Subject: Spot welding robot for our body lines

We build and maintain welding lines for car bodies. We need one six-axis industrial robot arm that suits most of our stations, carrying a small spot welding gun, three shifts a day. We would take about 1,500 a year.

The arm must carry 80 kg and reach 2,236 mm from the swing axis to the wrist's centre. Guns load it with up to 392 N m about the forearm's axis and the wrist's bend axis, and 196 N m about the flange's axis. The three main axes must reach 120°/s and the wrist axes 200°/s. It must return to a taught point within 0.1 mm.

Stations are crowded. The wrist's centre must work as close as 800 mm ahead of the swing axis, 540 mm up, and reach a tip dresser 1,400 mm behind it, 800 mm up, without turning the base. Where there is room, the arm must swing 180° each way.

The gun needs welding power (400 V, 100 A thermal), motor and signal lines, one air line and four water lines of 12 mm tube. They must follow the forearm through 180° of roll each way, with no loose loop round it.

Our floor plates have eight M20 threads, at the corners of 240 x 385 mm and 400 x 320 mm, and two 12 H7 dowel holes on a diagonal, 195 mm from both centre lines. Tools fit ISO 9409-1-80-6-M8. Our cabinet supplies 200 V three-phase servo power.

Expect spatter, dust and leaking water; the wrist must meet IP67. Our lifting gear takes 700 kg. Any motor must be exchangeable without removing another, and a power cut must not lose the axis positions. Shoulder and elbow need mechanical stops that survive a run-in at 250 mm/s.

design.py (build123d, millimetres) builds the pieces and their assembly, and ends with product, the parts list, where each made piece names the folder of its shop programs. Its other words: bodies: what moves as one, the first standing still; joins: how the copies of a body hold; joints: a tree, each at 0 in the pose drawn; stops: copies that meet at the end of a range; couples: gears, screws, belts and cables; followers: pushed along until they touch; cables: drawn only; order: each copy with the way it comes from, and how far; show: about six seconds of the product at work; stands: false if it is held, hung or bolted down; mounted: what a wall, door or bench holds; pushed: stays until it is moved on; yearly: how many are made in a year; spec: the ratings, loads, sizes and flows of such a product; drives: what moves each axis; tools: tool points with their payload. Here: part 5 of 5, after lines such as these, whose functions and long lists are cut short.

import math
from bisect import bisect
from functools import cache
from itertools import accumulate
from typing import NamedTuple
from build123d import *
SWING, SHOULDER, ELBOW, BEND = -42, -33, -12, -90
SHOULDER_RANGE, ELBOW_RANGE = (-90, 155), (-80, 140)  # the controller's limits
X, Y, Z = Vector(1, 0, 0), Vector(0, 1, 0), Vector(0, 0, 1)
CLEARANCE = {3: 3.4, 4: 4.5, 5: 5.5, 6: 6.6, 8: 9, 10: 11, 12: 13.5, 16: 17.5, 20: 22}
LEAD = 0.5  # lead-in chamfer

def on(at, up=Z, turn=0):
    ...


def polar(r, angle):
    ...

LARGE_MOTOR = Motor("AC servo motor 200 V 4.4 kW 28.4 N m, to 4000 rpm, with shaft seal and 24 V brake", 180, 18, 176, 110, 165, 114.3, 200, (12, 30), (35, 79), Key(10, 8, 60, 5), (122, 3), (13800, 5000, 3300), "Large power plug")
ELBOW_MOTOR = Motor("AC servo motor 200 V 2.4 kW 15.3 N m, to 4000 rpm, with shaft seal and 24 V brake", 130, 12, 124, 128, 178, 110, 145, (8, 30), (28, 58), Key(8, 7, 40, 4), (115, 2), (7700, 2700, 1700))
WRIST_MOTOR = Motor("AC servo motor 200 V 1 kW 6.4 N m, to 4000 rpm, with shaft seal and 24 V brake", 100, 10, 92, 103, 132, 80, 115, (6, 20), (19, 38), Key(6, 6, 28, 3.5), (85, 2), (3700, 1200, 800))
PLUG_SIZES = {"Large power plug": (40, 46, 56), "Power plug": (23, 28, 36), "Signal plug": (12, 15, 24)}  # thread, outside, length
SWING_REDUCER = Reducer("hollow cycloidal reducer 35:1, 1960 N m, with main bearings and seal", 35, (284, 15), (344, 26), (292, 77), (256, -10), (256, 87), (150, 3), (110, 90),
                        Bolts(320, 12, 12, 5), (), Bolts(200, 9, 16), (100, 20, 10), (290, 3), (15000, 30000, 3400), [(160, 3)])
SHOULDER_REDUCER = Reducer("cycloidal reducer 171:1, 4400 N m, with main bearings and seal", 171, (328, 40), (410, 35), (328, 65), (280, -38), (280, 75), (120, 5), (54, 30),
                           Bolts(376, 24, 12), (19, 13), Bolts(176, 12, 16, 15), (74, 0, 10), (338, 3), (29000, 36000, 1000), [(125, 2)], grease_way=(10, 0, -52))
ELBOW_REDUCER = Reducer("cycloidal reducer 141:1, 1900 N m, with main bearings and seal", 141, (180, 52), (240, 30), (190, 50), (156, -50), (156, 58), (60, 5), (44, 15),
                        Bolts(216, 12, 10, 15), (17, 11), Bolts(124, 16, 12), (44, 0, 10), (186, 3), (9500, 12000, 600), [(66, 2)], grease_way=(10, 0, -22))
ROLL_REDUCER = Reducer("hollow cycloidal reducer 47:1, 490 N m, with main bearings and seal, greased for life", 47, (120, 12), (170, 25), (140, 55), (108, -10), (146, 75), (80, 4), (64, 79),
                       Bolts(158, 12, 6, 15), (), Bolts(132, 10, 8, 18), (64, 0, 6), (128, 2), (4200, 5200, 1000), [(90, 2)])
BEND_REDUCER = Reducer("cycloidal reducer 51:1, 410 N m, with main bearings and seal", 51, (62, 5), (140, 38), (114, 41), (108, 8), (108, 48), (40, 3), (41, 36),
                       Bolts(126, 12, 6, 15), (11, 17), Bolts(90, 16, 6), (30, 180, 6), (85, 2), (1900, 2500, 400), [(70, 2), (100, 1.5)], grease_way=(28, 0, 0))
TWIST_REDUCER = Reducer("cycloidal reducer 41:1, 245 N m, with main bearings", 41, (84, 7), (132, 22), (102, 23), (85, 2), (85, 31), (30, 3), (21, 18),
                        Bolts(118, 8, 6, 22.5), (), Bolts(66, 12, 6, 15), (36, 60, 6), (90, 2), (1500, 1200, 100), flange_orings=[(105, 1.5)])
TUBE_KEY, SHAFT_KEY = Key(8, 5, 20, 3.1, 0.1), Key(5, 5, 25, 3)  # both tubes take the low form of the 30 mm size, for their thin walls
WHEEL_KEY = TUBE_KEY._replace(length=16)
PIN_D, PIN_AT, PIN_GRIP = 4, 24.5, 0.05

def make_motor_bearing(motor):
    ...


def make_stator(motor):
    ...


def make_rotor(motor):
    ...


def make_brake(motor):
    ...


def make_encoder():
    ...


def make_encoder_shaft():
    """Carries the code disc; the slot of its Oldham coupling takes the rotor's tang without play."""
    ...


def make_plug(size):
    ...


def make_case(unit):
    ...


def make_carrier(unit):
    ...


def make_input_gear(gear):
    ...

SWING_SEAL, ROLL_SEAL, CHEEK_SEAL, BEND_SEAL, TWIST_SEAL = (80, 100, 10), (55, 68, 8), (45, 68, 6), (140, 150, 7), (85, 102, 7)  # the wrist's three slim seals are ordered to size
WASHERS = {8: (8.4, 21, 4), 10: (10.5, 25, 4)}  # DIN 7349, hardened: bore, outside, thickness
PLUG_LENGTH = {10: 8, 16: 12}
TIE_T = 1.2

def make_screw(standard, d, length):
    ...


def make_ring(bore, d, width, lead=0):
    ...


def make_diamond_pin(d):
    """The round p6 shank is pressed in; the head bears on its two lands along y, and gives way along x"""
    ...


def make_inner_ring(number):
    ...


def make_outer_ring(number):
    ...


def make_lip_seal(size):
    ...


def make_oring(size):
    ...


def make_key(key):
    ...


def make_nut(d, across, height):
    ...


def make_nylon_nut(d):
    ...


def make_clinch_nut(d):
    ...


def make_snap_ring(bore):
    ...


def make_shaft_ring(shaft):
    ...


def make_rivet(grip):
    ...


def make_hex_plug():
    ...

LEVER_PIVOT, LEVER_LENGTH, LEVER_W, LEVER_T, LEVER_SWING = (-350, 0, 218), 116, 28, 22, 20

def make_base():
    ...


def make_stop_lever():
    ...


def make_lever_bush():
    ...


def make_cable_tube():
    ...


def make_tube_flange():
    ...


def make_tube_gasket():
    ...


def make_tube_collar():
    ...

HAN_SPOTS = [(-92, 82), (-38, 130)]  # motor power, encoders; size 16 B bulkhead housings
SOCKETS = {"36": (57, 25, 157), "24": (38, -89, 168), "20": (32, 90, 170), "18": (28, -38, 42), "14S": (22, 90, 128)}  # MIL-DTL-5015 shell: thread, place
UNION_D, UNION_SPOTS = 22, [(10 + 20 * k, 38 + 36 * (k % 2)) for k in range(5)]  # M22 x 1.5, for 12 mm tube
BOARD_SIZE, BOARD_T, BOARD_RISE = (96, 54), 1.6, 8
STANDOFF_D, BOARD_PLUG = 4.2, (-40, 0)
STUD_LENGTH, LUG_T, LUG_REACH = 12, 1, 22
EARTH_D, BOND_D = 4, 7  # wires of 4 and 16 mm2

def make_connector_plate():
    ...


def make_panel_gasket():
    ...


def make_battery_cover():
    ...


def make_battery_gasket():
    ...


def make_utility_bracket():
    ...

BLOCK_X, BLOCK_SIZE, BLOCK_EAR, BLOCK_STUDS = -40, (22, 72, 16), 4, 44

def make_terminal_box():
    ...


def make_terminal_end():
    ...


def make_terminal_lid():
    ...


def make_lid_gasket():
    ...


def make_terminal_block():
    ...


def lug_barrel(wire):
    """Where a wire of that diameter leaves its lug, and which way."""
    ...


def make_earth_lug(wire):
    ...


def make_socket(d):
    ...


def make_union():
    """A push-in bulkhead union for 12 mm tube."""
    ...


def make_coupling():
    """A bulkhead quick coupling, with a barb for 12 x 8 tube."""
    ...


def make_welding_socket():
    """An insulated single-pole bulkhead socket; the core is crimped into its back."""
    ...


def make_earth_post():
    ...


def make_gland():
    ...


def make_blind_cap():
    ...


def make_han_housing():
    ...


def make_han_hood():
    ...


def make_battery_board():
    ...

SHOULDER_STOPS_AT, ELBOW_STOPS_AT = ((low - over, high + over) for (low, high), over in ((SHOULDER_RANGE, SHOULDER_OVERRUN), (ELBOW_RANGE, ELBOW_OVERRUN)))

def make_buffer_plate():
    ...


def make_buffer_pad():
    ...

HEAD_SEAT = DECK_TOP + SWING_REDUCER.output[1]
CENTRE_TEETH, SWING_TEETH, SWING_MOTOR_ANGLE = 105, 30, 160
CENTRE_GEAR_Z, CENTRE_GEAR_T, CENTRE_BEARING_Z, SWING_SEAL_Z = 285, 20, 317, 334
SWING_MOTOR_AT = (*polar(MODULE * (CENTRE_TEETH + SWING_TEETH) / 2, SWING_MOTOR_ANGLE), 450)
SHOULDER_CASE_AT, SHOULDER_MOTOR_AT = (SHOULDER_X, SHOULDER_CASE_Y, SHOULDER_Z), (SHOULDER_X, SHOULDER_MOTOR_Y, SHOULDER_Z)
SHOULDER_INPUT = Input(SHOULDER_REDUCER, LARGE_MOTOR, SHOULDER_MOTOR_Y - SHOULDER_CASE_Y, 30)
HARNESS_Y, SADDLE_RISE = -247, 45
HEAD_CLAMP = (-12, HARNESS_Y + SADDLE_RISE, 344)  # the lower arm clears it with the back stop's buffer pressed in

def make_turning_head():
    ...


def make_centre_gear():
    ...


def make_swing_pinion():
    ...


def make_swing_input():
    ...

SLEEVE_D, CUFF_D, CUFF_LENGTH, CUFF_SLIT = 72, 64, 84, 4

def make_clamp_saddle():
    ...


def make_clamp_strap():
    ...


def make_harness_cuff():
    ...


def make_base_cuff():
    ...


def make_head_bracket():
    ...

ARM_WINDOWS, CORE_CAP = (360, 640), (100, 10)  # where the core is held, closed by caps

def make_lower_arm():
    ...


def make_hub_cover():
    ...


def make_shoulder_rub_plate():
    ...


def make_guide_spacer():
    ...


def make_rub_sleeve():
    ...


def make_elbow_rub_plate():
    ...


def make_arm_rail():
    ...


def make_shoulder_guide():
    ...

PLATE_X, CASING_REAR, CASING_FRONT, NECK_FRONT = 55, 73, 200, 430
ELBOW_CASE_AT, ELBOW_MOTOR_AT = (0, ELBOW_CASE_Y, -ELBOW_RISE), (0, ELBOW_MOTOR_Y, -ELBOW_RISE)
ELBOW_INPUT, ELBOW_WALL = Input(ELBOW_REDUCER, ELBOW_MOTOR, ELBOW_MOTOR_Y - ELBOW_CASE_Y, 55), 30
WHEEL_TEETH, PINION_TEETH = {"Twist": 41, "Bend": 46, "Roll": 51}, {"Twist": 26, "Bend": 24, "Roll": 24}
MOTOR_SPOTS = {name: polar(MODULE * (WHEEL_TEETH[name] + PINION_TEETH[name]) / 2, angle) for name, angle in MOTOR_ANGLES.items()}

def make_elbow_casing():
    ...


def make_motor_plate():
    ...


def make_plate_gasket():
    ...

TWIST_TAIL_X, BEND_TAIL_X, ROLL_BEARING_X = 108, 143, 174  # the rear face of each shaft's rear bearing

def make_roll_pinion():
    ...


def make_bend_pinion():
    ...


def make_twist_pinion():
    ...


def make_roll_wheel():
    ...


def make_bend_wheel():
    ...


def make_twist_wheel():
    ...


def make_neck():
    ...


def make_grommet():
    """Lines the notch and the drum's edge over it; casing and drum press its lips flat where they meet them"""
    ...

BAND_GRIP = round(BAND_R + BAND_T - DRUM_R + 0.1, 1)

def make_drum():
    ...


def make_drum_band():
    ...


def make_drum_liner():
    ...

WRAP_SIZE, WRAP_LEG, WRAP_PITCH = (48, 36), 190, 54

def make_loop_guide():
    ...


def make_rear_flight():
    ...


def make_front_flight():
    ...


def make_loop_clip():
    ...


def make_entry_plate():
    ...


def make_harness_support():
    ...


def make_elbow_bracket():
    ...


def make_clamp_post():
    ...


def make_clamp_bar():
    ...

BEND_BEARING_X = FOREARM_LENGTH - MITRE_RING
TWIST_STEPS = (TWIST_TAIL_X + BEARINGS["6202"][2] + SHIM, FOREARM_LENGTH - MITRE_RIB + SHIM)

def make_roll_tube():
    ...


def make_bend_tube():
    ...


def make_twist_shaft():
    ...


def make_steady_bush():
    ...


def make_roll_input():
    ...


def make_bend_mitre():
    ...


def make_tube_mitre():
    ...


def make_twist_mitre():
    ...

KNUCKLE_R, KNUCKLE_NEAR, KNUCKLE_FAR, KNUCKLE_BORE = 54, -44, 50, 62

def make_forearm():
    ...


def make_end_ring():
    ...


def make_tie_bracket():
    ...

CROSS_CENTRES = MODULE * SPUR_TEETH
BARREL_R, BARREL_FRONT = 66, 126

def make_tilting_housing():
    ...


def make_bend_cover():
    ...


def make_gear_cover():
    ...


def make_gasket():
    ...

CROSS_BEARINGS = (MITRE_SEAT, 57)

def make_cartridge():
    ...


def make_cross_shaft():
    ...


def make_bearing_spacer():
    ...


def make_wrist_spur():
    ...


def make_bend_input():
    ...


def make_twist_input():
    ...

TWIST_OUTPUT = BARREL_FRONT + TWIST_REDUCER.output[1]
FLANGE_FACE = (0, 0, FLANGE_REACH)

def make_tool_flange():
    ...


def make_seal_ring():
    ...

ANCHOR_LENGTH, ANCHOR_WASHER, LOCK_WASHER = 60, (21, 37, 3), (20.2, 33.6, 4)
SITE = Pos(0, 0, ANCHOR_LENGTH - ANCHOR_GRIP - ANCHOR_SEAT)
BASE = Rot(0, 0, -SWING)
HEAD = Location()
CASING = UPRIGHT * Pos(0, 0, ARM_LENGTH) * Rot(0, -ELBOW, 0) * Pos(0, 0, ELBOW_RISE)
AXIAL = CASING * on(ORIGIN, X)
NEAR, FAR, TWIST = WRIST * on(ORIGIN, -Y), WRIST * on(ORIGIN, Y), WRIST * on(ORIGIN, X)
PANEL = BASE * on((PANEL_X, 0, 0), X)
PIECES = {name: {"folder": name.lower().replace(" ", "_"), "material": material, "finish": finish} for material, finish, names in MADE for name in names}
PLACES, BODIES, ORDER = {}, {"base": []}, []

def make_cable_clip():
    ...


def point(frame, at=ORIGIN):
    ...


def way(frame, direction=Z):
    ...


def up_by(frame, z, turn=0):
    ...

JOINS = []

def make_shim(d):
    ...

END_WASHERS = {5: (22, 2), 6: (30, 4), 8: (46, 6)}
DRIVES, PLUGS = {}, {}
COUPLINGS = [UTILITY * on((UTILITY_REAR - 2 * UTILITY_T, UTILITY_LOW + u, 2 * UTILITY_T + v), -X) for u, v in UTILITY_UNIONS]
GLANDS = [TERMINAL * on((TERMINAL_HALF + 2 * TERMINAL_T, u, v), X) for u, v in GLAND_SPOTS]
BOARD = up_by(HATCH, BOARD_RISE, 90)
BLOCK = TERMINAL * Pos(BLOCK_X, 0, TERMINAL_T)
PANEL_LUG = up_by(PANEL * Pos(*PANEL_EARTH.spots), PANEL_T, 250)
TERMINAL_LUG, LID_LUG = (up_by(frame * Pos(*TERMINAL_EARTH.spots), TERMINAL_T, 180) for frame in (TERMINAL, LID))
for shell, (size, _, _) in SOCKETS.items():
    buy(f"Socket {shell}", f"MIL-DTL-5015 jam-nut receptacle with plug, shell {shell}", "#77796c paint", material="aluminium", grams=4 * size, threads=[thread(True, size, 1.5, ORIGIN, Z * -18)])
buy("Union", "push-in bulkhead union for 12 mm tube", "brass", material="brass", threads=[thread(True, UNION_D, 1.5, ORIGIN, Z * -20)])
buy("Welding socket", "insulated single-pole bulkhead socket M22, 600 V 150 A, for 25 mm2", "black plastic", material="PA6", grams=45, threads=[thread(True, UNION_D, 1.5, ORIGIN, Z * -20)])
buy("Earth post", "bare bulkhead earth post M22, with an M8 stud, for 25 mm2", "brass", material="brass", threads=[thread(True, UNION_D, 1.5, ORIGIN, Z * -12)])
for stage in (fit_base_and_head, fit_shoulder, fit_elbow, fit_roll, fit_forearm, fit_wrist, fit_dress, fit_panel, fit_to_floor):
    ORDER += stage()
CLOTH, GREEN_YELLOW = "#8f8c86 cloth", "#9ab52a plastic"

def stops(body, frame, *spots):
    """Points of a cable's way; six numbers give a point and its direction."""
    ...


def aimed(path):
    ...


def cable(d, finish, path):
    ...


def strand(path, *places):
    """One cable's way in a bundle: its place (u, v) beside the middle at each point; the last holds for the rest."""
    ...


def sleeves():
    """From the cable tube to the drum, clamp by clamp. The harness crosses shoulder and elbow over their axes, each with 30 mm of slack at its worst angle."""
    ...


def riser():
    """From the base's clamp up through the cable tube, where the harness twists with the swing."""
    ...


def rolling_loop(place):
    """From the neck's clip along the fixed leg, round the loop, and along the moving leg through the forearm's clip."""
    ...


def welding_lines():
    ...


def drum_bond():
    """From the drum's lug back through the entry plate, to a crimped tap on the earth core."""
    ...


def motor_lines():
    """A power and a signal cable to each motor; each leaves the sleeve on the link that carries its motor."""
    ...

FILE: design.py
def sleeve_lines():
    width, height = WRAP_SIZE
    return [cable(CUFF_D + 2, CLOTH, riser() + sleeves()[0][:1]), *(cable(SLEEVE_D, CLOTH, path) for path in sleeves()),
            *(cable(height, CLOTH, rolling_loop((k * (width - height) / 2, 0))) for k in (1, -1))]


HOSE_D, HOSE_PITCH_R, FEED_D = 12, 10.5, 18
HOSE_LOOP = stops("base", BASE, (-298, -180, 160, 0, 0, 1), (-328, -176, 228), (-385, -165, 270), (-440, -116, 276), (-490, -45, 240), (-518, 10, 185), (-520, 30, 130, 0.3, 0.25, -1))
FEED = (stops("base", GLANDS[0], (0, 0, -10, 0, 0, 1), (0, 0, 36, 0, 0, 1)) + stops("base", BASE, (-538, 170, 166), (-572, 157, 100), (-560, 105, 52), (-510, 10, 36))
        + stops("base", PANEL, (*SOCKETS["18"][1:], -28, 0, 0, 1)))


def ties_on(path, d, *points):
    """Nylon ties, drawn tight round a bundle of that diameter."""
    r = (d + TIE_T) / 2
    strap = [*((*polar(r, a), 0, *polar(1, a + 90), 0) for a in range(0, 361, 90)), (r, 12, 0, 0, 1, 0)]
    return [cable(2 * TIE_T, "white plastic", stops(body, SITE.inverse() * Plane(at, z_dir=direction).location, *strap)) for body, at, direction in (aimed(path)[k] for k in points)]


def sleeve_ties():
    """At the foot and the crown of the first sleeve, behind the swing motor, beside the head's near clamp, and before the entry plate."""
    rising, round_head, *_ = sleeves()
    x, _, z = HEAD_CLAMP
    places = [rising[0], rising[3], round_head[3], *stops("head", HEAD, (x - 52, HARNESS_Y, z, 1, 0, 0)), *stops("casing", CASING, (166, -10, 163, 1, 0.7, -0.2))]
    return ties_on(places, SLEEVE_D, *range(len(places)))


def rear_lines():
    hoses = [cable(HOSE_D, finish, stops("base", start, (0, 0, -14, 0, 0, -1)) + strand(HOSE_LOOP, polar(HOSE_PITCH_R, 72 * k)) + stops("base", PANEL, (*end, -16, 0, 0, 1)))
             for k, (start, end, finish) in enumerate(zip(COUPLINGS, UNION_SPOTS, ["#6cc3d5 plastic"] * 3 + ["#dcdcd2 plastic"] * 2))]
    battery = cable(3, "red plastic", stops("base", BOARD, (*BOARD_PLUG, 8, 0, 0, 1)) + stops("base", BASE, (-235, 75, 120), (-230, 20, 170), (-300, -28, 175))
                    + stops("base", PANEL, (HAN_SPOTS[1][0] + 10, HAN_SPOTS[1][1] + 36, 14, 0, 0, -1)))
    barrel = lug_barrel(EARTH_D)
    earths = [stops("base", PANEL_LUG, barrel) + stops("base", PANEL, (-14, 66, 20), (-50, 56, 46), (HAN_SPOTS[0][0] - 8, HAN_SPOTS[0][1] - 38, 14, 0, 0, -1)),
              *(stops("base", lug, barrel) + stops("base", BLOCK, (BLOCK_SIZE[0] / 2, -6, z, -1, 0, 0)) for lug, z in ((TERMINAL_LUG, 12), (LID_LUG, 16)))]
    cores = [stops("base", fitting, (0, 0, -10, 0, 0, -1)) + stops("base", BLOCK, (BLOCK_SIZE[0] / 2, y, 15, -1, 0, 0)) for fitting, y in zip(GLANDS, (30, -30))]
    return [*hoses, *ties_on(HOSE_LOOP, 2 * HOSE_PITCH_R + HOSE_D, 1, 2, 4), cable(FEED_D, "black rubber", FEED), *ties_on(FEED, FEED_D, 3, 4),
            battery, *(cable(EARTH_D, GREEN_YELLOW, path) for path in earths), *(cable(8, "black rubber", path) for path in cores)]


# ---------------------------------------------------------------- motion
def hinge(name, on_body, moved, frame, limits=None, **more):
    return {"name": name, "type": "hinge", "on": on_body, "moves": moved, "at": point(frame), "axis": way(frame), **({"range": limits} if limits else {}), **more}


def spins(name, on_body, frame):
    return hinge(name, on_body, name, frame)


def geared(follows, drive, ratio, *between, **more):
    return {"follows": follows, "drive": drive, "ratio": ratio, "between": list(between), **more}


def spur_pair(name, shaft):
    return geared(f"{name.lower()} motor", shaft, -WHEEL_TEETH[name] / PINION_TEETH[name], f"{name} pinion-1", f"{name} wheel-1")


def reduced(follows, axis, unit):
    return geared(follows, axis, -unit.ratio, f"{axis.title()} reducer input-1", f"{axis.title()} reducer carrier-1", unit=True)


def drive(axis, rated, peak, speed, **more):
    return {"joint": axis, "by": DRIVES[axis], "rated": rated, "peak": peak, "speed": speed, "brake": True, **more}


def named(name):
    return [f"{name}-{k + 1}" for k in range(len(PLACES[name]))]


def copies(name, piece):
    return [SITE * place * piece for place in PLACES[name]]


if __name__ == "__main__":
    assembly = Compound(children=[
        *copies("Base", make_base()),  # Base
        *copies("Drain plug", make_screw("plug", 16, PLUG_LENGTH[16])),  # Drain plug
        *copies("Cable tube", make_cable_tube()),  # Cable tube
        *copies("Tube gasket", make_tube_gasket()),  # Tube gasket
        *copies("Tube flange", make_tube_flange()),  # Tube flange
        *copies("Button screw M5x12", make_screw("ISO7380", 5, 12)),  # Button screw M5x12
        *copies("Stop lever", make_stop_lever()),  # Stop lever
        *copies("Lever bush", make_lever_bush()),  # Lever bush
        *copies("Plated screw M10x45", make_screw("ISO4762", 10, 45)),  # Plated screw M10x45
        *copies("Swing reducer case", make_case(SWING_REDUCER)),  # Swing reducer case
        *copies("Swing reducer carrier", make_carrier(SWING_REDUCER)),  # Swing reducer carrier
        *copies("Swing reducer input", make_swing_input()),  # Swing reducer input
        *copies("Centre gear", make_centre_gear()),  # Centre gear
        *copies("Screw M6x30", make_screw("ISO4762", 6, 30)),  # Screw M6x30
        *copies("Bearing 6820 inner", make_inner_ring("6820")),  # Bearing 6820 inner
        *copies("Bearing 6820 outer", make_outer_ring("6820")),  # Bearing 6820 outer
        *copies("O-ring 290x3", make_oring((290, 3))),  # O-ring 290x3
        *copies("Diamond pin 10", make_diamond_pin(10)),  # Diamond pin 10
        *copies("O-ring 160x3", make_oring((160, 3))),  # O-ring 160x3
        *copies("Turning head", make_turning_head()),  # Turning head
        *copies("Lip seal 80x100x10", make_lip_seal(SWING_SEAL)),  # Lip seal 80x100x10
        *copies("Screw M12x45", make_screw("ISO4762", 12, 45)),  # Screw M12x45
        *copies("Screw M16x50", make_screw("ISO4762", 16, 50)),  # Screw M16x50
        *copies("Clamp saddle", make_clamp_saddle()),  # Clamp saddle
        *copies("Base cuff", make_base_cuff()),  # Base cuff
        *copies("Clamp strap", make_clamp_strap()),  # Clamp strap
        *copies("Plated screw M6x50", make_screw("ISO4762", 6, 50)),  # Plated screw M6x50
        *copies("Tube collar", make_tube_collar()),  # Tube collar
        *copies("Set screw M6x8", make_screw("ISO4026", 6, 8)),  # Set screw M6x8
        *copies("Grease plug", make_screw("plug", 10, PLUG_LENGTH[10])),  # Grease plug
        *copies("Large motor stator", make_stator(LARGE_MOTOR)),  # Large motor stator
        *copies("Large motor rotor", make_rotor(LARGE_MOTOR)),  # Large motor rotor
        *copies("Large motor brake", make_brake(LARGE_MOTOR)),  # Large motor brake
        *copies("Large motor bearing", make_motor_bearing(LARGE_MOTOR)),  # Large motor bearing
        *copies("Encoder", make_encoder()),  # Encoder
        *copies("Encoder shaft", make_encoder_shaft()),  # Encoder shaft
        *copies("Plated screw M4x45", make_screw("ISO4762", 4, 45)),  # Plated screw M4x45
        *copies("O-ring 122x3", make_oring((122, 3))),  # O-ring 122x3
        *copies("Large power plug", make_plug(PLUG_SIZES["Large power plug"])),  # Large power plug
        *copies("Signal plug", make_plug(PLUG_SIZES["Signal plug"])),  # Signal plug
        *copies("Swing pinion", make_swing_pinion()),  # Swing pinion
        *copies("Bearing 6910 inner", make_inner_ring("6910")),  # Bearing 6910 inner
        *copies("Bearing 6910 outer", make_outer_ring("6910")),  # Bearing 6910 outer
        *copies("End washer M8", make_ring(CLEARANCE[8], *END_WASHERS[8])),  # End washer M8
        *copies("Screw M8x110", make_screw("ISO4762", 8, 110)),  # Screw M8x110
        *copies("Plated screw M12x30", make_screw("ISO4762", 12, 30)),  # Plated screw M12x30
        *copies("Core cap", make_ring(0, CORE_CAP[0] + 0.3, CORE_CAP[1], LEAD)),  # Core cap
        *copies("Shoulder reducer case", make_case(SHOULDER_REDUCER)),  # Shoulder reducer case
        *copies("Shoulder reducer carrier", make_carrier(SHOULDER_REDUCER)),  # Shoulder reducer carrier
        *copies("Shoulder reducer input", make_input_gear(SHOULDER_INPUT)),  # Shoulder reducer input
        *copies("O-ring 338x3", make_oring((338, 3))),  # O-ring 338x3
        *copies("O-ring 125x2", make_oring((125, 2))),  # O-ring 125x2
        *copies("Painted screw M12x45", make_screw("ISO4762", 12, 45)),  # Painted screw M12x45
        *copies("Screw M8x30", make_screw("ISO4762", 8, 30)),  # Screw M8x30
        *copies("Lower arm", make_lower_arm()),  # Lower arm
        *copies("Buffer plate", make_buffer_plate()),  # Buffer plate
        *copies("Buffer pad", make_buffer_pad()),  # Buffer pad
        *copies("Screw M16x65", make_screw("ISO4762", 16, 65)),  # Screw M16x65
        *copies("Elbow reducer case", make_case(ELBOW_REDUCER)),  # Elbow reducer case
        *copies("Elbow reducer carrier", make_carrier(ELBOW_REDUCER)),  # Elbow reducer carrier
        *copies("Elbow reducer input", make_input_gear(ELBOW_INPUT)),  # Elbow reducer input
        *copies("O-ring 186x3", make_oring((186, 3))),  # O-ring 186x3
        *copies("O-ring 66x2", make_oring((66, 2))),  # O-ring 66x2
        *copies("Elbow casing", make_elbow_casing()),  # Elbow casing
        *copies("Painted screw M10x50", make_screw("ISO4762", 10, 50)),  # Painted screw M10x50
        *copies("Screw M12x40", make_screw("ISO4762", 12, 40)),  # Screw M12x40
        *copies("Screw M8x55", make_screw("ISO4762", 8, 55)),  # Screw M8x55
        *copies("Elbow motor stator", make_stator(ELBOW_MOTOR)),  # Elbow motor stator
        *copies("Elbow motor rotor", make_rotor(ELBOW_MOTOR)),  # Elbow motor rotor
        *copies("Elbow motor brake", make_brake(ELBOW_MOTOR)),  # Elbow motor brake
        *copies("Elbow motor bearing", make_motor_bearing(ELBOW_MOTOR)),  # Elbow motor bearing
        *copies("O-ring 115x2", make_oring((115, 2))),  # O-ring 115x2
        *copies("Power plug", make_plug(PLUG_SIZES["Power plug"])),  # Power plug
        *copies("Plated screw M8x30", make_screw("ISO4762", 8, 30)),  # Plated screw M8x30
        *copies("Roll tube", make_roll_tube()),  # Roll tube

        *copies("Neck", make_neck()),  # Neck
        *copies("Lip seal 55x68x8", make_lip_seal(ROLL_SEAL)),  # Lip seal 55x68x8
        *copies("Snap ring 72", make_snap_ring(72)),  # Snap ring 72
        *copies("Key 8x5x20", make_key(TUBE_KEY)),  # Key 8x5x20
        *copies("Roll wheel", make_roll_wheel()),  # Roll wheel
        *copies("Set screw M5x6", make_screw("ISO4026", 5, 6)),  # Set screw M5x6
        *copies("O-ring 120x2", make_oring((120, 2))),  # O-ring 120x2
        *copies("Grommet", make_grommet()),  # Grommet
        *copies("Entry plate", make_entry_plate()),  # Entry plate
        *copies("Plated screw M6x20", make_screw("ISO4762", 6, 20)),  # Plated screw M6x20
        *copies("Washer M10", make_ring(*WASHERS[10])),  # Washer M10
        *copies("Screw M10x45", make_screw("ISO4762", 10, 45)),  # Screw M10x45
        *copies("Loop guide", make_loop_guide()),  # Loop guide
        *copies("Rear flight", make_rear_flight()),  # Rear flight
        *copies("Button screw M6x16", make_screw("ISO7380", 6, 16)),  # Button screw M6x16
        *copies("Loop clip", make_loop_clip()),  # Loop clip
        *copies("Roll reducer case", make_case(ROLL_REDUCER)),  # Roll reducer case
        *copies("Roll reducer carrier", make_carrier(ROLL_REDUCER)),  # Roll reducer carrier
        *copies("Roll reducer input", make_roll_input()),  # Roll reducer input
        *copies("O-ring 128x2", make_oring((128, 2))),  # O-ring 128x2
        *copies("Diamond pin 6", make_diamond_pin(6)),  # Diamond pin 6
        *copies("Dowel 6x16", make_ring(0, 6, 16, 0.4)),  # Dowel 6x16
        *copies("O-ring 90x2", make_oring((90, 2))),  # O-ring 90x2
        *copies("Screw M6x45", make_screw("ISO4762", 6, 45)),  # Screw M6x45
        *copies("Painted screw M8x70", make_screw("ISO4762", 8, 70)),  # Painted screw M8x70
        *copies("Twist shaft", make_twist_shaft()),  # Twist shaft
        *copies("Bearing 6002 inner", make_inner_ring("6002")),  # Bearing 6002 inner
        *copies("Bearing 6002 outer", make_outer_ring("6002")),  # Bearing 6002 outer
        *copies("Twist mitre", make_twist_mitre()),  # Twist mitre
        *copies("Cross pin", make_ring(0, PIN_D + PIN_GRIP, 22, 0.4)),  # Cross pin
        *copies("Bend tube", make_bend_tube()),  # Bend tube
        *copies("Steady bush", make_steady_bush()),  # Steady bush
        *copies("Tube mitre", make_tube_mitre()),  # Tube mitre
        *copies("Shim 45", make_shim(45)),  # Shim 45
        *copies("Snap ring 58", make_snap_ring(58)),  # Snap ring 58
        *copies("Bearing 6809 inner", make_inner_ring("6809")),  # Bearing 6809 inner
        *copies("Bearing 6809 outer", make_outer_ring("6809")),  # Bearing 6809 outer
        *copies("Shaft ring 45", make_shaft_ring(45)),  # Shaft ring 45
        *copies("Shim 27", make_shim(27)),  # Shim 27
        *copies("Forearm", make_forearm()),  # Forearm
        *copies("Front flight", make_front_flight()),  # Front flight
        *copies("Washer M8", make_ring(*WASHERS[8])),  # Washer M8
        *copies("Drum", make_drum()),  # Drum
        *copies("Drum band", make_drum_band()),  # Drum band
        *copies("Drum liner", make_drum_liner()),  # Drum liner
        *copies("Rivet", make_rivet(BAND_GRIP)),  # Rivet
        *copies("Button screw M5x10", make_screw("ISO7380", 5, 10)),  # Button screw M5x10
        *copies("Bond lug", make_earth_lug(BOND_D)),  # Bond lug
        *copies("End ring", make_end_ring()),  # End ring
        *copies("Union", make_union()),  # Union
        *copies("Lock nut M22", make_nut(22, 27, 5)),  # Lock nut M22
        *copies("Socket 20", make_socket(SOCKETS["20"][0])),  # Socket 20
        *copies("Lock nut M32", make_nut(32, 36, 5)),  # Lock nut M32
        *copies("Socket 18", make_socket(SOCKETS["18"][0])),  # Socket 18
        *copies("Lock nut M28", make_nut(28, 32, 5)),  # Lock nut M28
        *copies("Socket 14S", make_socket(SOCKETS["14S"][0])),  # Socket 14S
        *copies("Welding socket", make_welding_socket()),  # Welding socket
        *copies("Earth post", make_earth_post()),  # Earth post
        *copies("Bearing 6806 inner", make_inner_ring("6806")),  # Bearing 6806 inner
        *copies("Bearing 6806 outer", make_outer_ring("6806")),  # Bearing 6806 outer
        *copies("Shim 30", make_shim(30)),  # Shim 30
        *copies("Key 8x5x16", make_key(WHEEL_KEY)),  # Key 8x5x16
        *copies("Bend wheel", make_bend_wheel()),  # Bend wheel
        *copies("Shaft ring 30", make_shaft_ring(30)),  # Shaft ring 30
        *copies("Shim 15", make_shim(15)),  # Shim 15
        *copies("Bearing 6202 inner", make_inner_ring("6202")),  # Bearing 6202 inner
        *copies("Bearing 6202 outer", make_outer_ring("6202")),  # Bearing 6202 outer
        *copies("Key 5x5x25", make_key(SHAFT_KEY)),  # Key 5x5x25
        *copies("Twist wheel", make_twist_wheel()),  # Twist wheel
        *copies("End washer M5", make_ring(CLEARANCE[5], *END_WASHERS[5])),  # End washer M5
        *copies("Screw M5x12", make_screw("ISO4762", 5, 12)),  # Screw M5x12
        *copies("Sealing cap", make_ring(0, KNUCKLE_BORE + 0.3, 7, LEAD)),  # Sealing cap
        *copies("Plate gasket", make_plate_gasket()),  # Plate gasket
        *copies("Motor plate", make_motor_plate()),  # Motor plate
        *copies("Screw M8x25", make_screw("ISO4762", 8, 25)),  # Screw M8x25
        *copies("Wrist motor stator", make_stator(WRIST_MOTOR)),  # Wrist motor stator
        *copies("Wrist motor rotor", make_rotor(WRIST_MOTOR)),  # Wrist motor rotor
        *copies("Wrist motor brake", make_brake(WRIST_MOTOR)),  # Wrist motor brake
        *copies("Wrist motor bearing", make_motor_bearing(WRIST_MOTOR)),  # Wrist motor bearing
        *copies("O-ring 85x2", make_oring((85, 2))),  # O-ring 85x2
        *copies("Twist pinion", make_twist_pinion()),  # Twist pinion
        *copies("End washer M6", make_ring(CLEARANCE[6], *END_WASHERS[6])),  # End washer M6
        *copies("Screw M6x20", make_screw("ISO4762", 6, 20)),  # Screw M6x20
        *copies("Bend pinion", make_bend_pinion()),  # Bend pinion
        *copies("Screw M6x35", make_screw("ISO4762", 6, 35)),  # Screw M6x35
        *copies("Roll pinion", make_roll_pinion()),  # Roll pinion
        *copies("Screw M6x50", make_screw("ISO4762", 6, 50)),  # Screw M6x50
        *copies("Tie bracket", make_tie_bracket()),  # Tie bracket
        *copies("Plated screw M6x12", make_screw("ISO4762", 6, 12)),  # Plated screw M6x12
        *copies("Bearing 6909 inner", make_inner_ring("6909")),  # Bearing 6909 inner
        *copies("Bearing 6909 outer", make_outer_ring("6909")),  # Bearing 6909 outer
        *copies("Lip seal 45x68x6", make_lip_seal(CHEEK_SEAL)),  # Lip seal 45x68x6
        *copies("Tilting housing", make_tilting_housing()),  # Tilting housing
        *copies("Bend reducer case", make_case(BEND_REDUCER)),  # Bend reducer case
        *copies("Bend reducer carrier", make_carrier(BEND_REDUCER)),  # Bend reducer carrier
        *copies("Bend reducer input", make_bend_input()),  # Bend reducer input
        *copies("Bend mitre", make_bend_mitre()),  # Bend mitre
        *copies("O-ring 70x2", make_oring((70, 2))),  # O-ring 70x2
        *copies("O-ring 100x1.5", make_oring((100, 1.5))),  # O-ring 100x1.5
        *copies("Lip seal 140x150x7", make_lip_seal(BEND_SEAL)),  # Lip seal 140x150x7
        *copies("O-ring 150x2", make_oring((150, 2))),  # O-ring 150x2
        *copies("Bend cover", make_bend_cover()),  # Bend cover
        *copies("O-ring 45x1.5", make_oring((45, 1.5))),  # O-ring 45x1.5
        *copies("Cross shaft", make_cross_shaft()),  # Cross shaft
        *copies("Cartridge", make_cartridge()),  # Cartridge
        *copies("Bearing spacer", make_bearing_spacer()),  # Bearing spacer
        *copies("Screw M5x14", make_screw("ISO4762", 5, 14)),  # Screw M5x14
        *copies("Wrist spur", make_wrist_spur()),  # Wrist spur
        *copies("Painted screw M6x20", make_screw("ISO4762", 6, 20)),  # Painted screw M6x20
        *copies("Painted screw M6x25", make_screw("ISO4762", 6, 25)),  # Painted screw M6x25
        *copies("Hex plug", make_hex_plug()),  # Hex plug
        *copies("Gasket", make_gasket()),  # Gasket
        *copies("Gear cover", make_gear_cover()),  # Gear cover
        *copies("Painted screw M5x16", make_screw("ISO4762", 5, 16)),  # Painted screw M5x16
        *copies("Twist reducer case", make_case(TWIST_REDUCER)),  # Twist reducer case
        *copies("Twist reducer carrier", make_carrier(TWIST_REDUCER)),  # Twist reducer carrier
        *copies("Twist reducer input", make_twist_input()),  # Twist reducer input
        *copies("O-ring 105x1.5", make_oring((105, 1.5))),  # O-ring 105x1.5
        *copies("Seal ring", make_seal_ring()),  # Seal ring
        *copies("Painted screw M6x45", make_screw("ISO4762", 6, 45)),  # Painted screw M6x45
        *copies("Lip seal 85x102x7", make_lip_seal(TWIST_SEAL)),  # Lip seal 85x102x7
        *copies("Tool flange", make_tool_flange()),  # Tool flange
        *copies("Head bracket", make_head_bracket()),  # Head bracket
        *copies("Plated screw M8x20", make_screw("ISO4762", 8, 20)),  # Plated screw M8x20
        *copies("Harness cuff", make_harness_cuff()),  # Harness cuff
        *copies("Plated screw M6x45", make_screw("ISO4762", 6, 45)),  # Plated screw M6x45
        *copies("Hub cover", make_hub_cover()),  # Hub cover
        *copies("Shoulder rub plate", make_shoulder_rub_plate()),  # Shoulder rub plate
        *copies("Sunk screw M6x25", make_screw("ISO10642", 6, 25)),  # Sunk screw M6x25
        *copies("Sunk screw M6x20", make_screw("ISO10642", 6, 20)),  # Sunk screw M6x20
        *copies("Guide spacer", make_guide_spacer()),  # Guide spacer
        *copies("Rub sleeve", make_rub_sleeve()),  # Rub sleeve
        *copies("Shoulder guide", make_shoulder_guide()),  # Shoulder guide
        *copies("Screw M6x100", make_screw("ISO4762", 6, 100)),  # Screw M6x100
        *copies("Screw M6x90", make_screw("ISO4762", 6, 90)),  # Screw M6x90
        *copies("Elbow rub plate", make_elbow_rub_plate()),  # Elbow rub plate
        *copies("Arm rail", make_arm_rail()),  # Arm rail
        *copies("Plated screw M6x55", make_screw("ISO4762", 6, 55)),  # Plated screw M6x55
        *copies("Clamp post", make_clamp_post()),  # Clamp post
        *copies("Clamp bar", make_clamp_bar()),  # Clamp bar
        *copies("Elbow bracket", make_elbow_bracket()),  # Elbow bracket
        *copies("Button screw M8x20", make_screw("ISO7380", 8, 20)),  # Button screw M8x20
        *copies("Harness support", make_harness_support()),  # Harness support
        *copies("Button screw M8x16", make_screw("ISO7380", 8, 16)),  # Button screw M8x16
        *copies("Cable clip", make_cable_clip()),  # Cable clip
        *copies("Button screw M8x12", make_screw("ISO7380", 8, 12)),  # Button screw M8x12
        *copies("Terminal end", make_terminal_end()),  # Terminal end
        *copies("Connector plate", make_connector_plate()),  # Connector plate
        *copies("Clinch nut M4", make_clinch_nut(4)),  # Clinch nut M4
        *copies("Clinch nut M6", make_clinch_nut(6)),  # Clinch nut M6
        *copies("Stud M6", make_ring(0, 6, STUD_LENGTH)),  # Stud M6
        *copies("Earth lug", make_earth_lug(EARTH_D)),  # Earth lug
        *copies("Nylon nut M6", make_nylon_nut(6)),  # Nylon nut M6
        *copies("Socket 36", make_socket(SOCKETS["36"][0])),  # Socket 36
        *copies("Lock nut M57", make_nut(57, 65, 5)),  # Lock nut M57
        *copies("Socket 24", make_socket(SOCKETS["24"][0])),  # Socket 24
        *copies("Lock nut M38", make_nut(38, 46, 5)),  # Lock nut M38
        *copies("Panel gasket", make_panel_gasket()),  # Panel gasket
        *copies("Plated screw M6x16", make_screw("ISO4762", 6, 16)),  # Plated screw M6x16
        *copies("Connector housing", make_han_housing()),  # Connector housing
        *copies("Connector hood", make_han_hood()),  # Connector hood
        *copies("Signal housing", make_han_housing()),  # Signal housing
        *copies("Signal hood", make_han_hood()),  # Signal hood
        *copies("Plated screw M4x10", make_screw("ISO4762", 4, 10)),  # Plated screw M4x10
        *copies("Battery cover", make_battery_cover()),  # Battery cover
        *copies("Standoff", make_ring(3, STANDOFF_D, BOARD_RISE)),  # Standoff
        *copies("Battery board", make_battery_board()),  # Battery board
        *copies("Plated screw M3x6", make_screw("ISO4762", 3, 6)),  # Plated screw M3x6
        *copies("Battery gasket", make_battery_gasket()),  # Battery gasket
        *copies("Button screw M4x12", make_screw("ISO7380", 4, 12)),  # Button screw M4x12
        *copies("Utility bracket", make_utility_bracket()),  # Utility bracket
        *copies("Coupling", make_coupling()),  # Coupling
        *copies("Lock nut M16", make_nut(16, 19, 5)),  # Lock nut M16
        *copies("Button screw M6x10", make_screw("ISO7380", 6, 10)),  # Button screw M6x10
        *copies("Terminal box", make_terminal_box()),  # Terminal box
        *copies("Stud M4", make_ring(0, 4, STUD_LENGTH)),  # Stud M4
        *copies("Terminal block", make_terminal_block()),  # Terminal block
        *copies("Nylon nut M4", make_nylon_nut(4)),  # Nylon nut M4
        *copies("Gland", make_gland()),  # Gland
        *copies("Lock nut M25", make_nut(25, 30, 5)),  # Lock nut M25
        *copies("Spare socket", make_blind_cap()),  # Spare socket
        *copies("Terminal lid", make_terminal_lid()),  # Terminal lid
        *copies("Lid gasket", make_lid_gasket()),  # Lid gasket
        *copies("Dowel 12x50", make_ring(0, 12, 50, 0.4)),  # Dowel 12x50
        *copies("Anchor washer", make_ring(*ANCHOR_WASHER)),  # Anchor washer
        *copies("Lock washer", make_ring(*LOCK_WASHER)),  # Lock washer
        *copies("Screw M20x60", make_screw("ISO4762", 20, 60)),  # Screw M20x60
    ])

product = {
    "name": "Six-axis spot welding robot, 80 kg, 2236 mm",
    "yearly": 1500,
    "pieces": PIECES,
    "bodies": BODIES,
    "joins": JOINS,
    # Against the lower arm the controller allows -80 (the inner radius of 718) to 140, where the elbow's harness clamp still clears the lower arm.
    # Just past each limit of shoulder and elbow a buffer meets a cast lug or dog, before anything else of the two links touches.
    "joints": [hinge("swing", "base", "head", up_by(HEAD, HEAD_SEAT), [-180 - SWING, 180 - SWING]),
               hinge("shoulder", "head", "lower arm", on(SHOULDER_CASE_AT, Y), [at - SHOULDER for at in SHOULDER_RANGE]),
               hinge("elbow", "lower arm", "casing", CASING * on(ELBOW_CASE_AT, -Y), [at - ELBOW for at in ELBOW_RANGE]),
               hinge("roll", "casing", "forearm", up_by(AXIAL, NECK_FRONT), [-360, 360]),
               hinge("bend", "forearm", "wrist", NEAR, [-125 - BEND, 125 - BEND]),
               hinge("twist", "wrist", "flange", up_by(TWIST, TWIST_OUTPUT), [-360, 360]),
               hinge("stop lever", "base", "stop lever", BASE * Pos(LEVER_PIVOT), [-LEVER_SWING, LEVER_SWING]),
               spins("centre gear", "head", up_by(HEAD, CENTRE_GEAR_Z)),
               spins("swing motor", "head", on(SWING_MOTOR_AT)),
               spins("shoulder motor", "head", on(SHOULDER_MOTOR_AT, Y)),
               spins("elbow motor", "casing", CASING * on(ELBOW_MOTOR_AT, Y)),
               spins("roll tube", "casing", up_by(AXIAL, ROLL_BEARING_X)),
               *(spins(f"{name.lower()} motor", "casing", AXIAL * Pos(*spot, PLATE_X)) for name, spot in MOTOR_SPOTS.items()),
               spins("bend input", "forearm", up_by(NEAR, -KNUCKLE_NEAR)),
               spins("bend tube", "forearm", up_by(AXIAL, BEND_BEARING_X)),
               spins("twist input", "wrist", up_by(TWIST, BARREL_FRONT)),
               spins("front cross shaft", "wrist", FAR * Pos(CROSS_CENTRES, 0, CROSS_BEARINGS[1])),
               spins("rear cross shaft", "wrist", up_by(FAR, CROSS_BEARINGS[1])),
               spins("twist shaft", "forearm", up_by(AXIAL, TWIST_STEPS[1]))],
    "stops": [*({"joint": "stop lever", "at": at, "between": ["Stop lever-1", "Base-1"]} for at in (-LEVER_SWING, LEVER_SWING)),
              {"joint": "shoulder", "at": SHOULDER_STOPS_AT[0] - SHOULDER, "between": ["Buffer pad-1", "Turning head-1"]},
              {"joint": "shoulder", "at": SHOULDER_STOPS_AT[1] - SHOULDER, "between": ["Buffer pad-2", "Turning head-1"]},
              {"joint": "elbow", "at": ELBOW_STOPS_AT[0] - ELBOW, "between": ["Elbow casing-1", "Buffer pad-3"]},
              {"joint": "elbow", "at": ELBOW_STOPS_AT[1] - ELBOW, "between": ["Buffer pad-4", "Lower arm-1"]}],
    "followers": [{"joint": "stop lever", "between": ["Stop lever-1", "Turning head-1"], "pushed": True}],
    # The bend and twist drives pass through the joints before them: the controller adds 46/24 of the roll to the bend motor, and 41/26 of roll and bend to the twist motor.
    "couples": [reduced("centre gear", "swing", SWING_REDUCER),
                geared("swing motor", "centre gear", -CENTRE_TEETH / SWING_TEETH, "Swing pinion-1", "Centre gear-1"),
                reduced("shoulder motor", "shoulder", SHOULDER_REDUCER),
                reduced("elbow motor", "elbow", ELBOW_REDUCER),
                reduced("roll tube", "roll", ROLL_REDUCER),
                spur_pair("Roll", "roll tube"),
                reduced("bend input", "bend", BEND_REDUCER),
                geared("bend tube", "bend input", 1, "Tube mitre-1", "Bend mitre-1"),
                spur_pair("Bend", "bend tube"),
                reduced("twist input", "twist", TWIST_REDUCER),
                geared("front cross shaft", "twist input", -1, "Twist mitre-3", "Twist mitre-4"),
                geared("rear cross shaft", "front cross shaft", -1, "Wrist spur-1", "Wrist spur-2"),
                geared("twist shaft", "rear cross shaft", 1, "Twist mitre-1", "Twist mitre-2"),
                spur_pair("Twist", "twist shaft")],
    # Ratings: motor torque x ratio x 0.85 (wrist 0.72), and no more than the reducer bears.
    "drives": [drive("swing", 1960, 4900, 170), drive("shoulder", 4120, 8900, 140), drive("elbow", 1830, 3800, 160),
               drive("roll", 450, 980, 230), drive("bend", 410, 980, 230, **{"with": "roll"}), drive("twist", 245, 600, 350, **{"with": "bend"})],
    "tools": [{"on": "Tool flange-1", "at": point(TWIST, FLANGE_FACE), "payload_kg": 80}],
    # Rails, all from the cabinet through the rear plate:
    #   200 V three-phase from six amplifiers: power connector, one cable to each motor's power plug. Swing and shoulder 32 A, 70 A peak, on 6 mm2 (16 mm);
    #   elbow 19 A, 40 A peak, on 4 mm2 (14 mm); each wrist motor 8.4 A, 20 A peak, on 1.5 mm2 (11 mm). All are robot cables for 105 C, and a peak lasts 3 s at most.
    #   Breakers and fuses are in the cabinet. Earth: a core to each motor, and a wire to the studs of connector plate, terminal box and its lid.
    #   24 V, 1.2 A a brake from the cabinet's brake relays: a pair in the same six cables. The stop buttons of cabinet and pendant open the contactors and drop these relays.
    #   5 V, 0.2 A and a serial pair to each encoder: signal connector, one 5 mm cable to each signal plug.
    #   3.6 V, under 1 mA from the two cells on the battery board, each behind a diode, and 100 ohm: its lead to the signal connector, then a pair in each encoder cable.
    #   400 V, 100 A thermal equivalent from the welding timer: socket 36, two poles and earth as single cores of 25 mm2 (12 mm), the end ring's two welding sockets and its earth post.
    #   That post bonds ring, forearm and wrist; a 16 mm2 tap on the earth core bonds drum, neck and casing.
    #   Gun motor and signals, air and water pass from the round sockets and unions through the sleeves to the end ring. The arm has no fan and no other sensor.
    "cables": [*motor_lines(), *welding_lines(), drum_bond(), *sleeve_lines(), *sleeve_ties(), *rear_lines()],
    "order": ORDER,
    "show": [{"move": {"swing": -25, "shoulder": 55, "elbow": 15, "bend": 30}, "seconds": 1.4},
             {"move": {"shoulder": 63, "elbow": 17, "roll": 45, "bend": 45, "twist": 90}, "seconds": 0.9},
             {"move": {"swing": 60, "shoulder": 40, "elbow": 30, "roll": -60, "bend": 140, "twist": -90}, "seconds": 1.6},
             {"move": {"shoulder": 55, "elbow": 40, "roll": 0, "bend": 95, "twist": 0}, "seconds": 0.9},
             {"move": {"swing": 0, "shoulder": 0, "elbow": 0, "bend": 0}, "seconds": 1.4}],
    "stands": False,
    "mounted": ["Base-1", *named("Screw M20x60")],
    "spec": {"grams": 580000, "volts": 200, "mates": [["Tool flange-1", "PCD 80"]],
             "loads": [{"on": "Tool flange-1", "newtons": 785, "way": [0, 0, -1], "at": point(TWIST, FLANGE_FACE)},
                       *({"joint": joint, "newton_metres": moment} for joint, moment in (("roll", 392), ("bend", 392), ("twist", 196)))]},
}
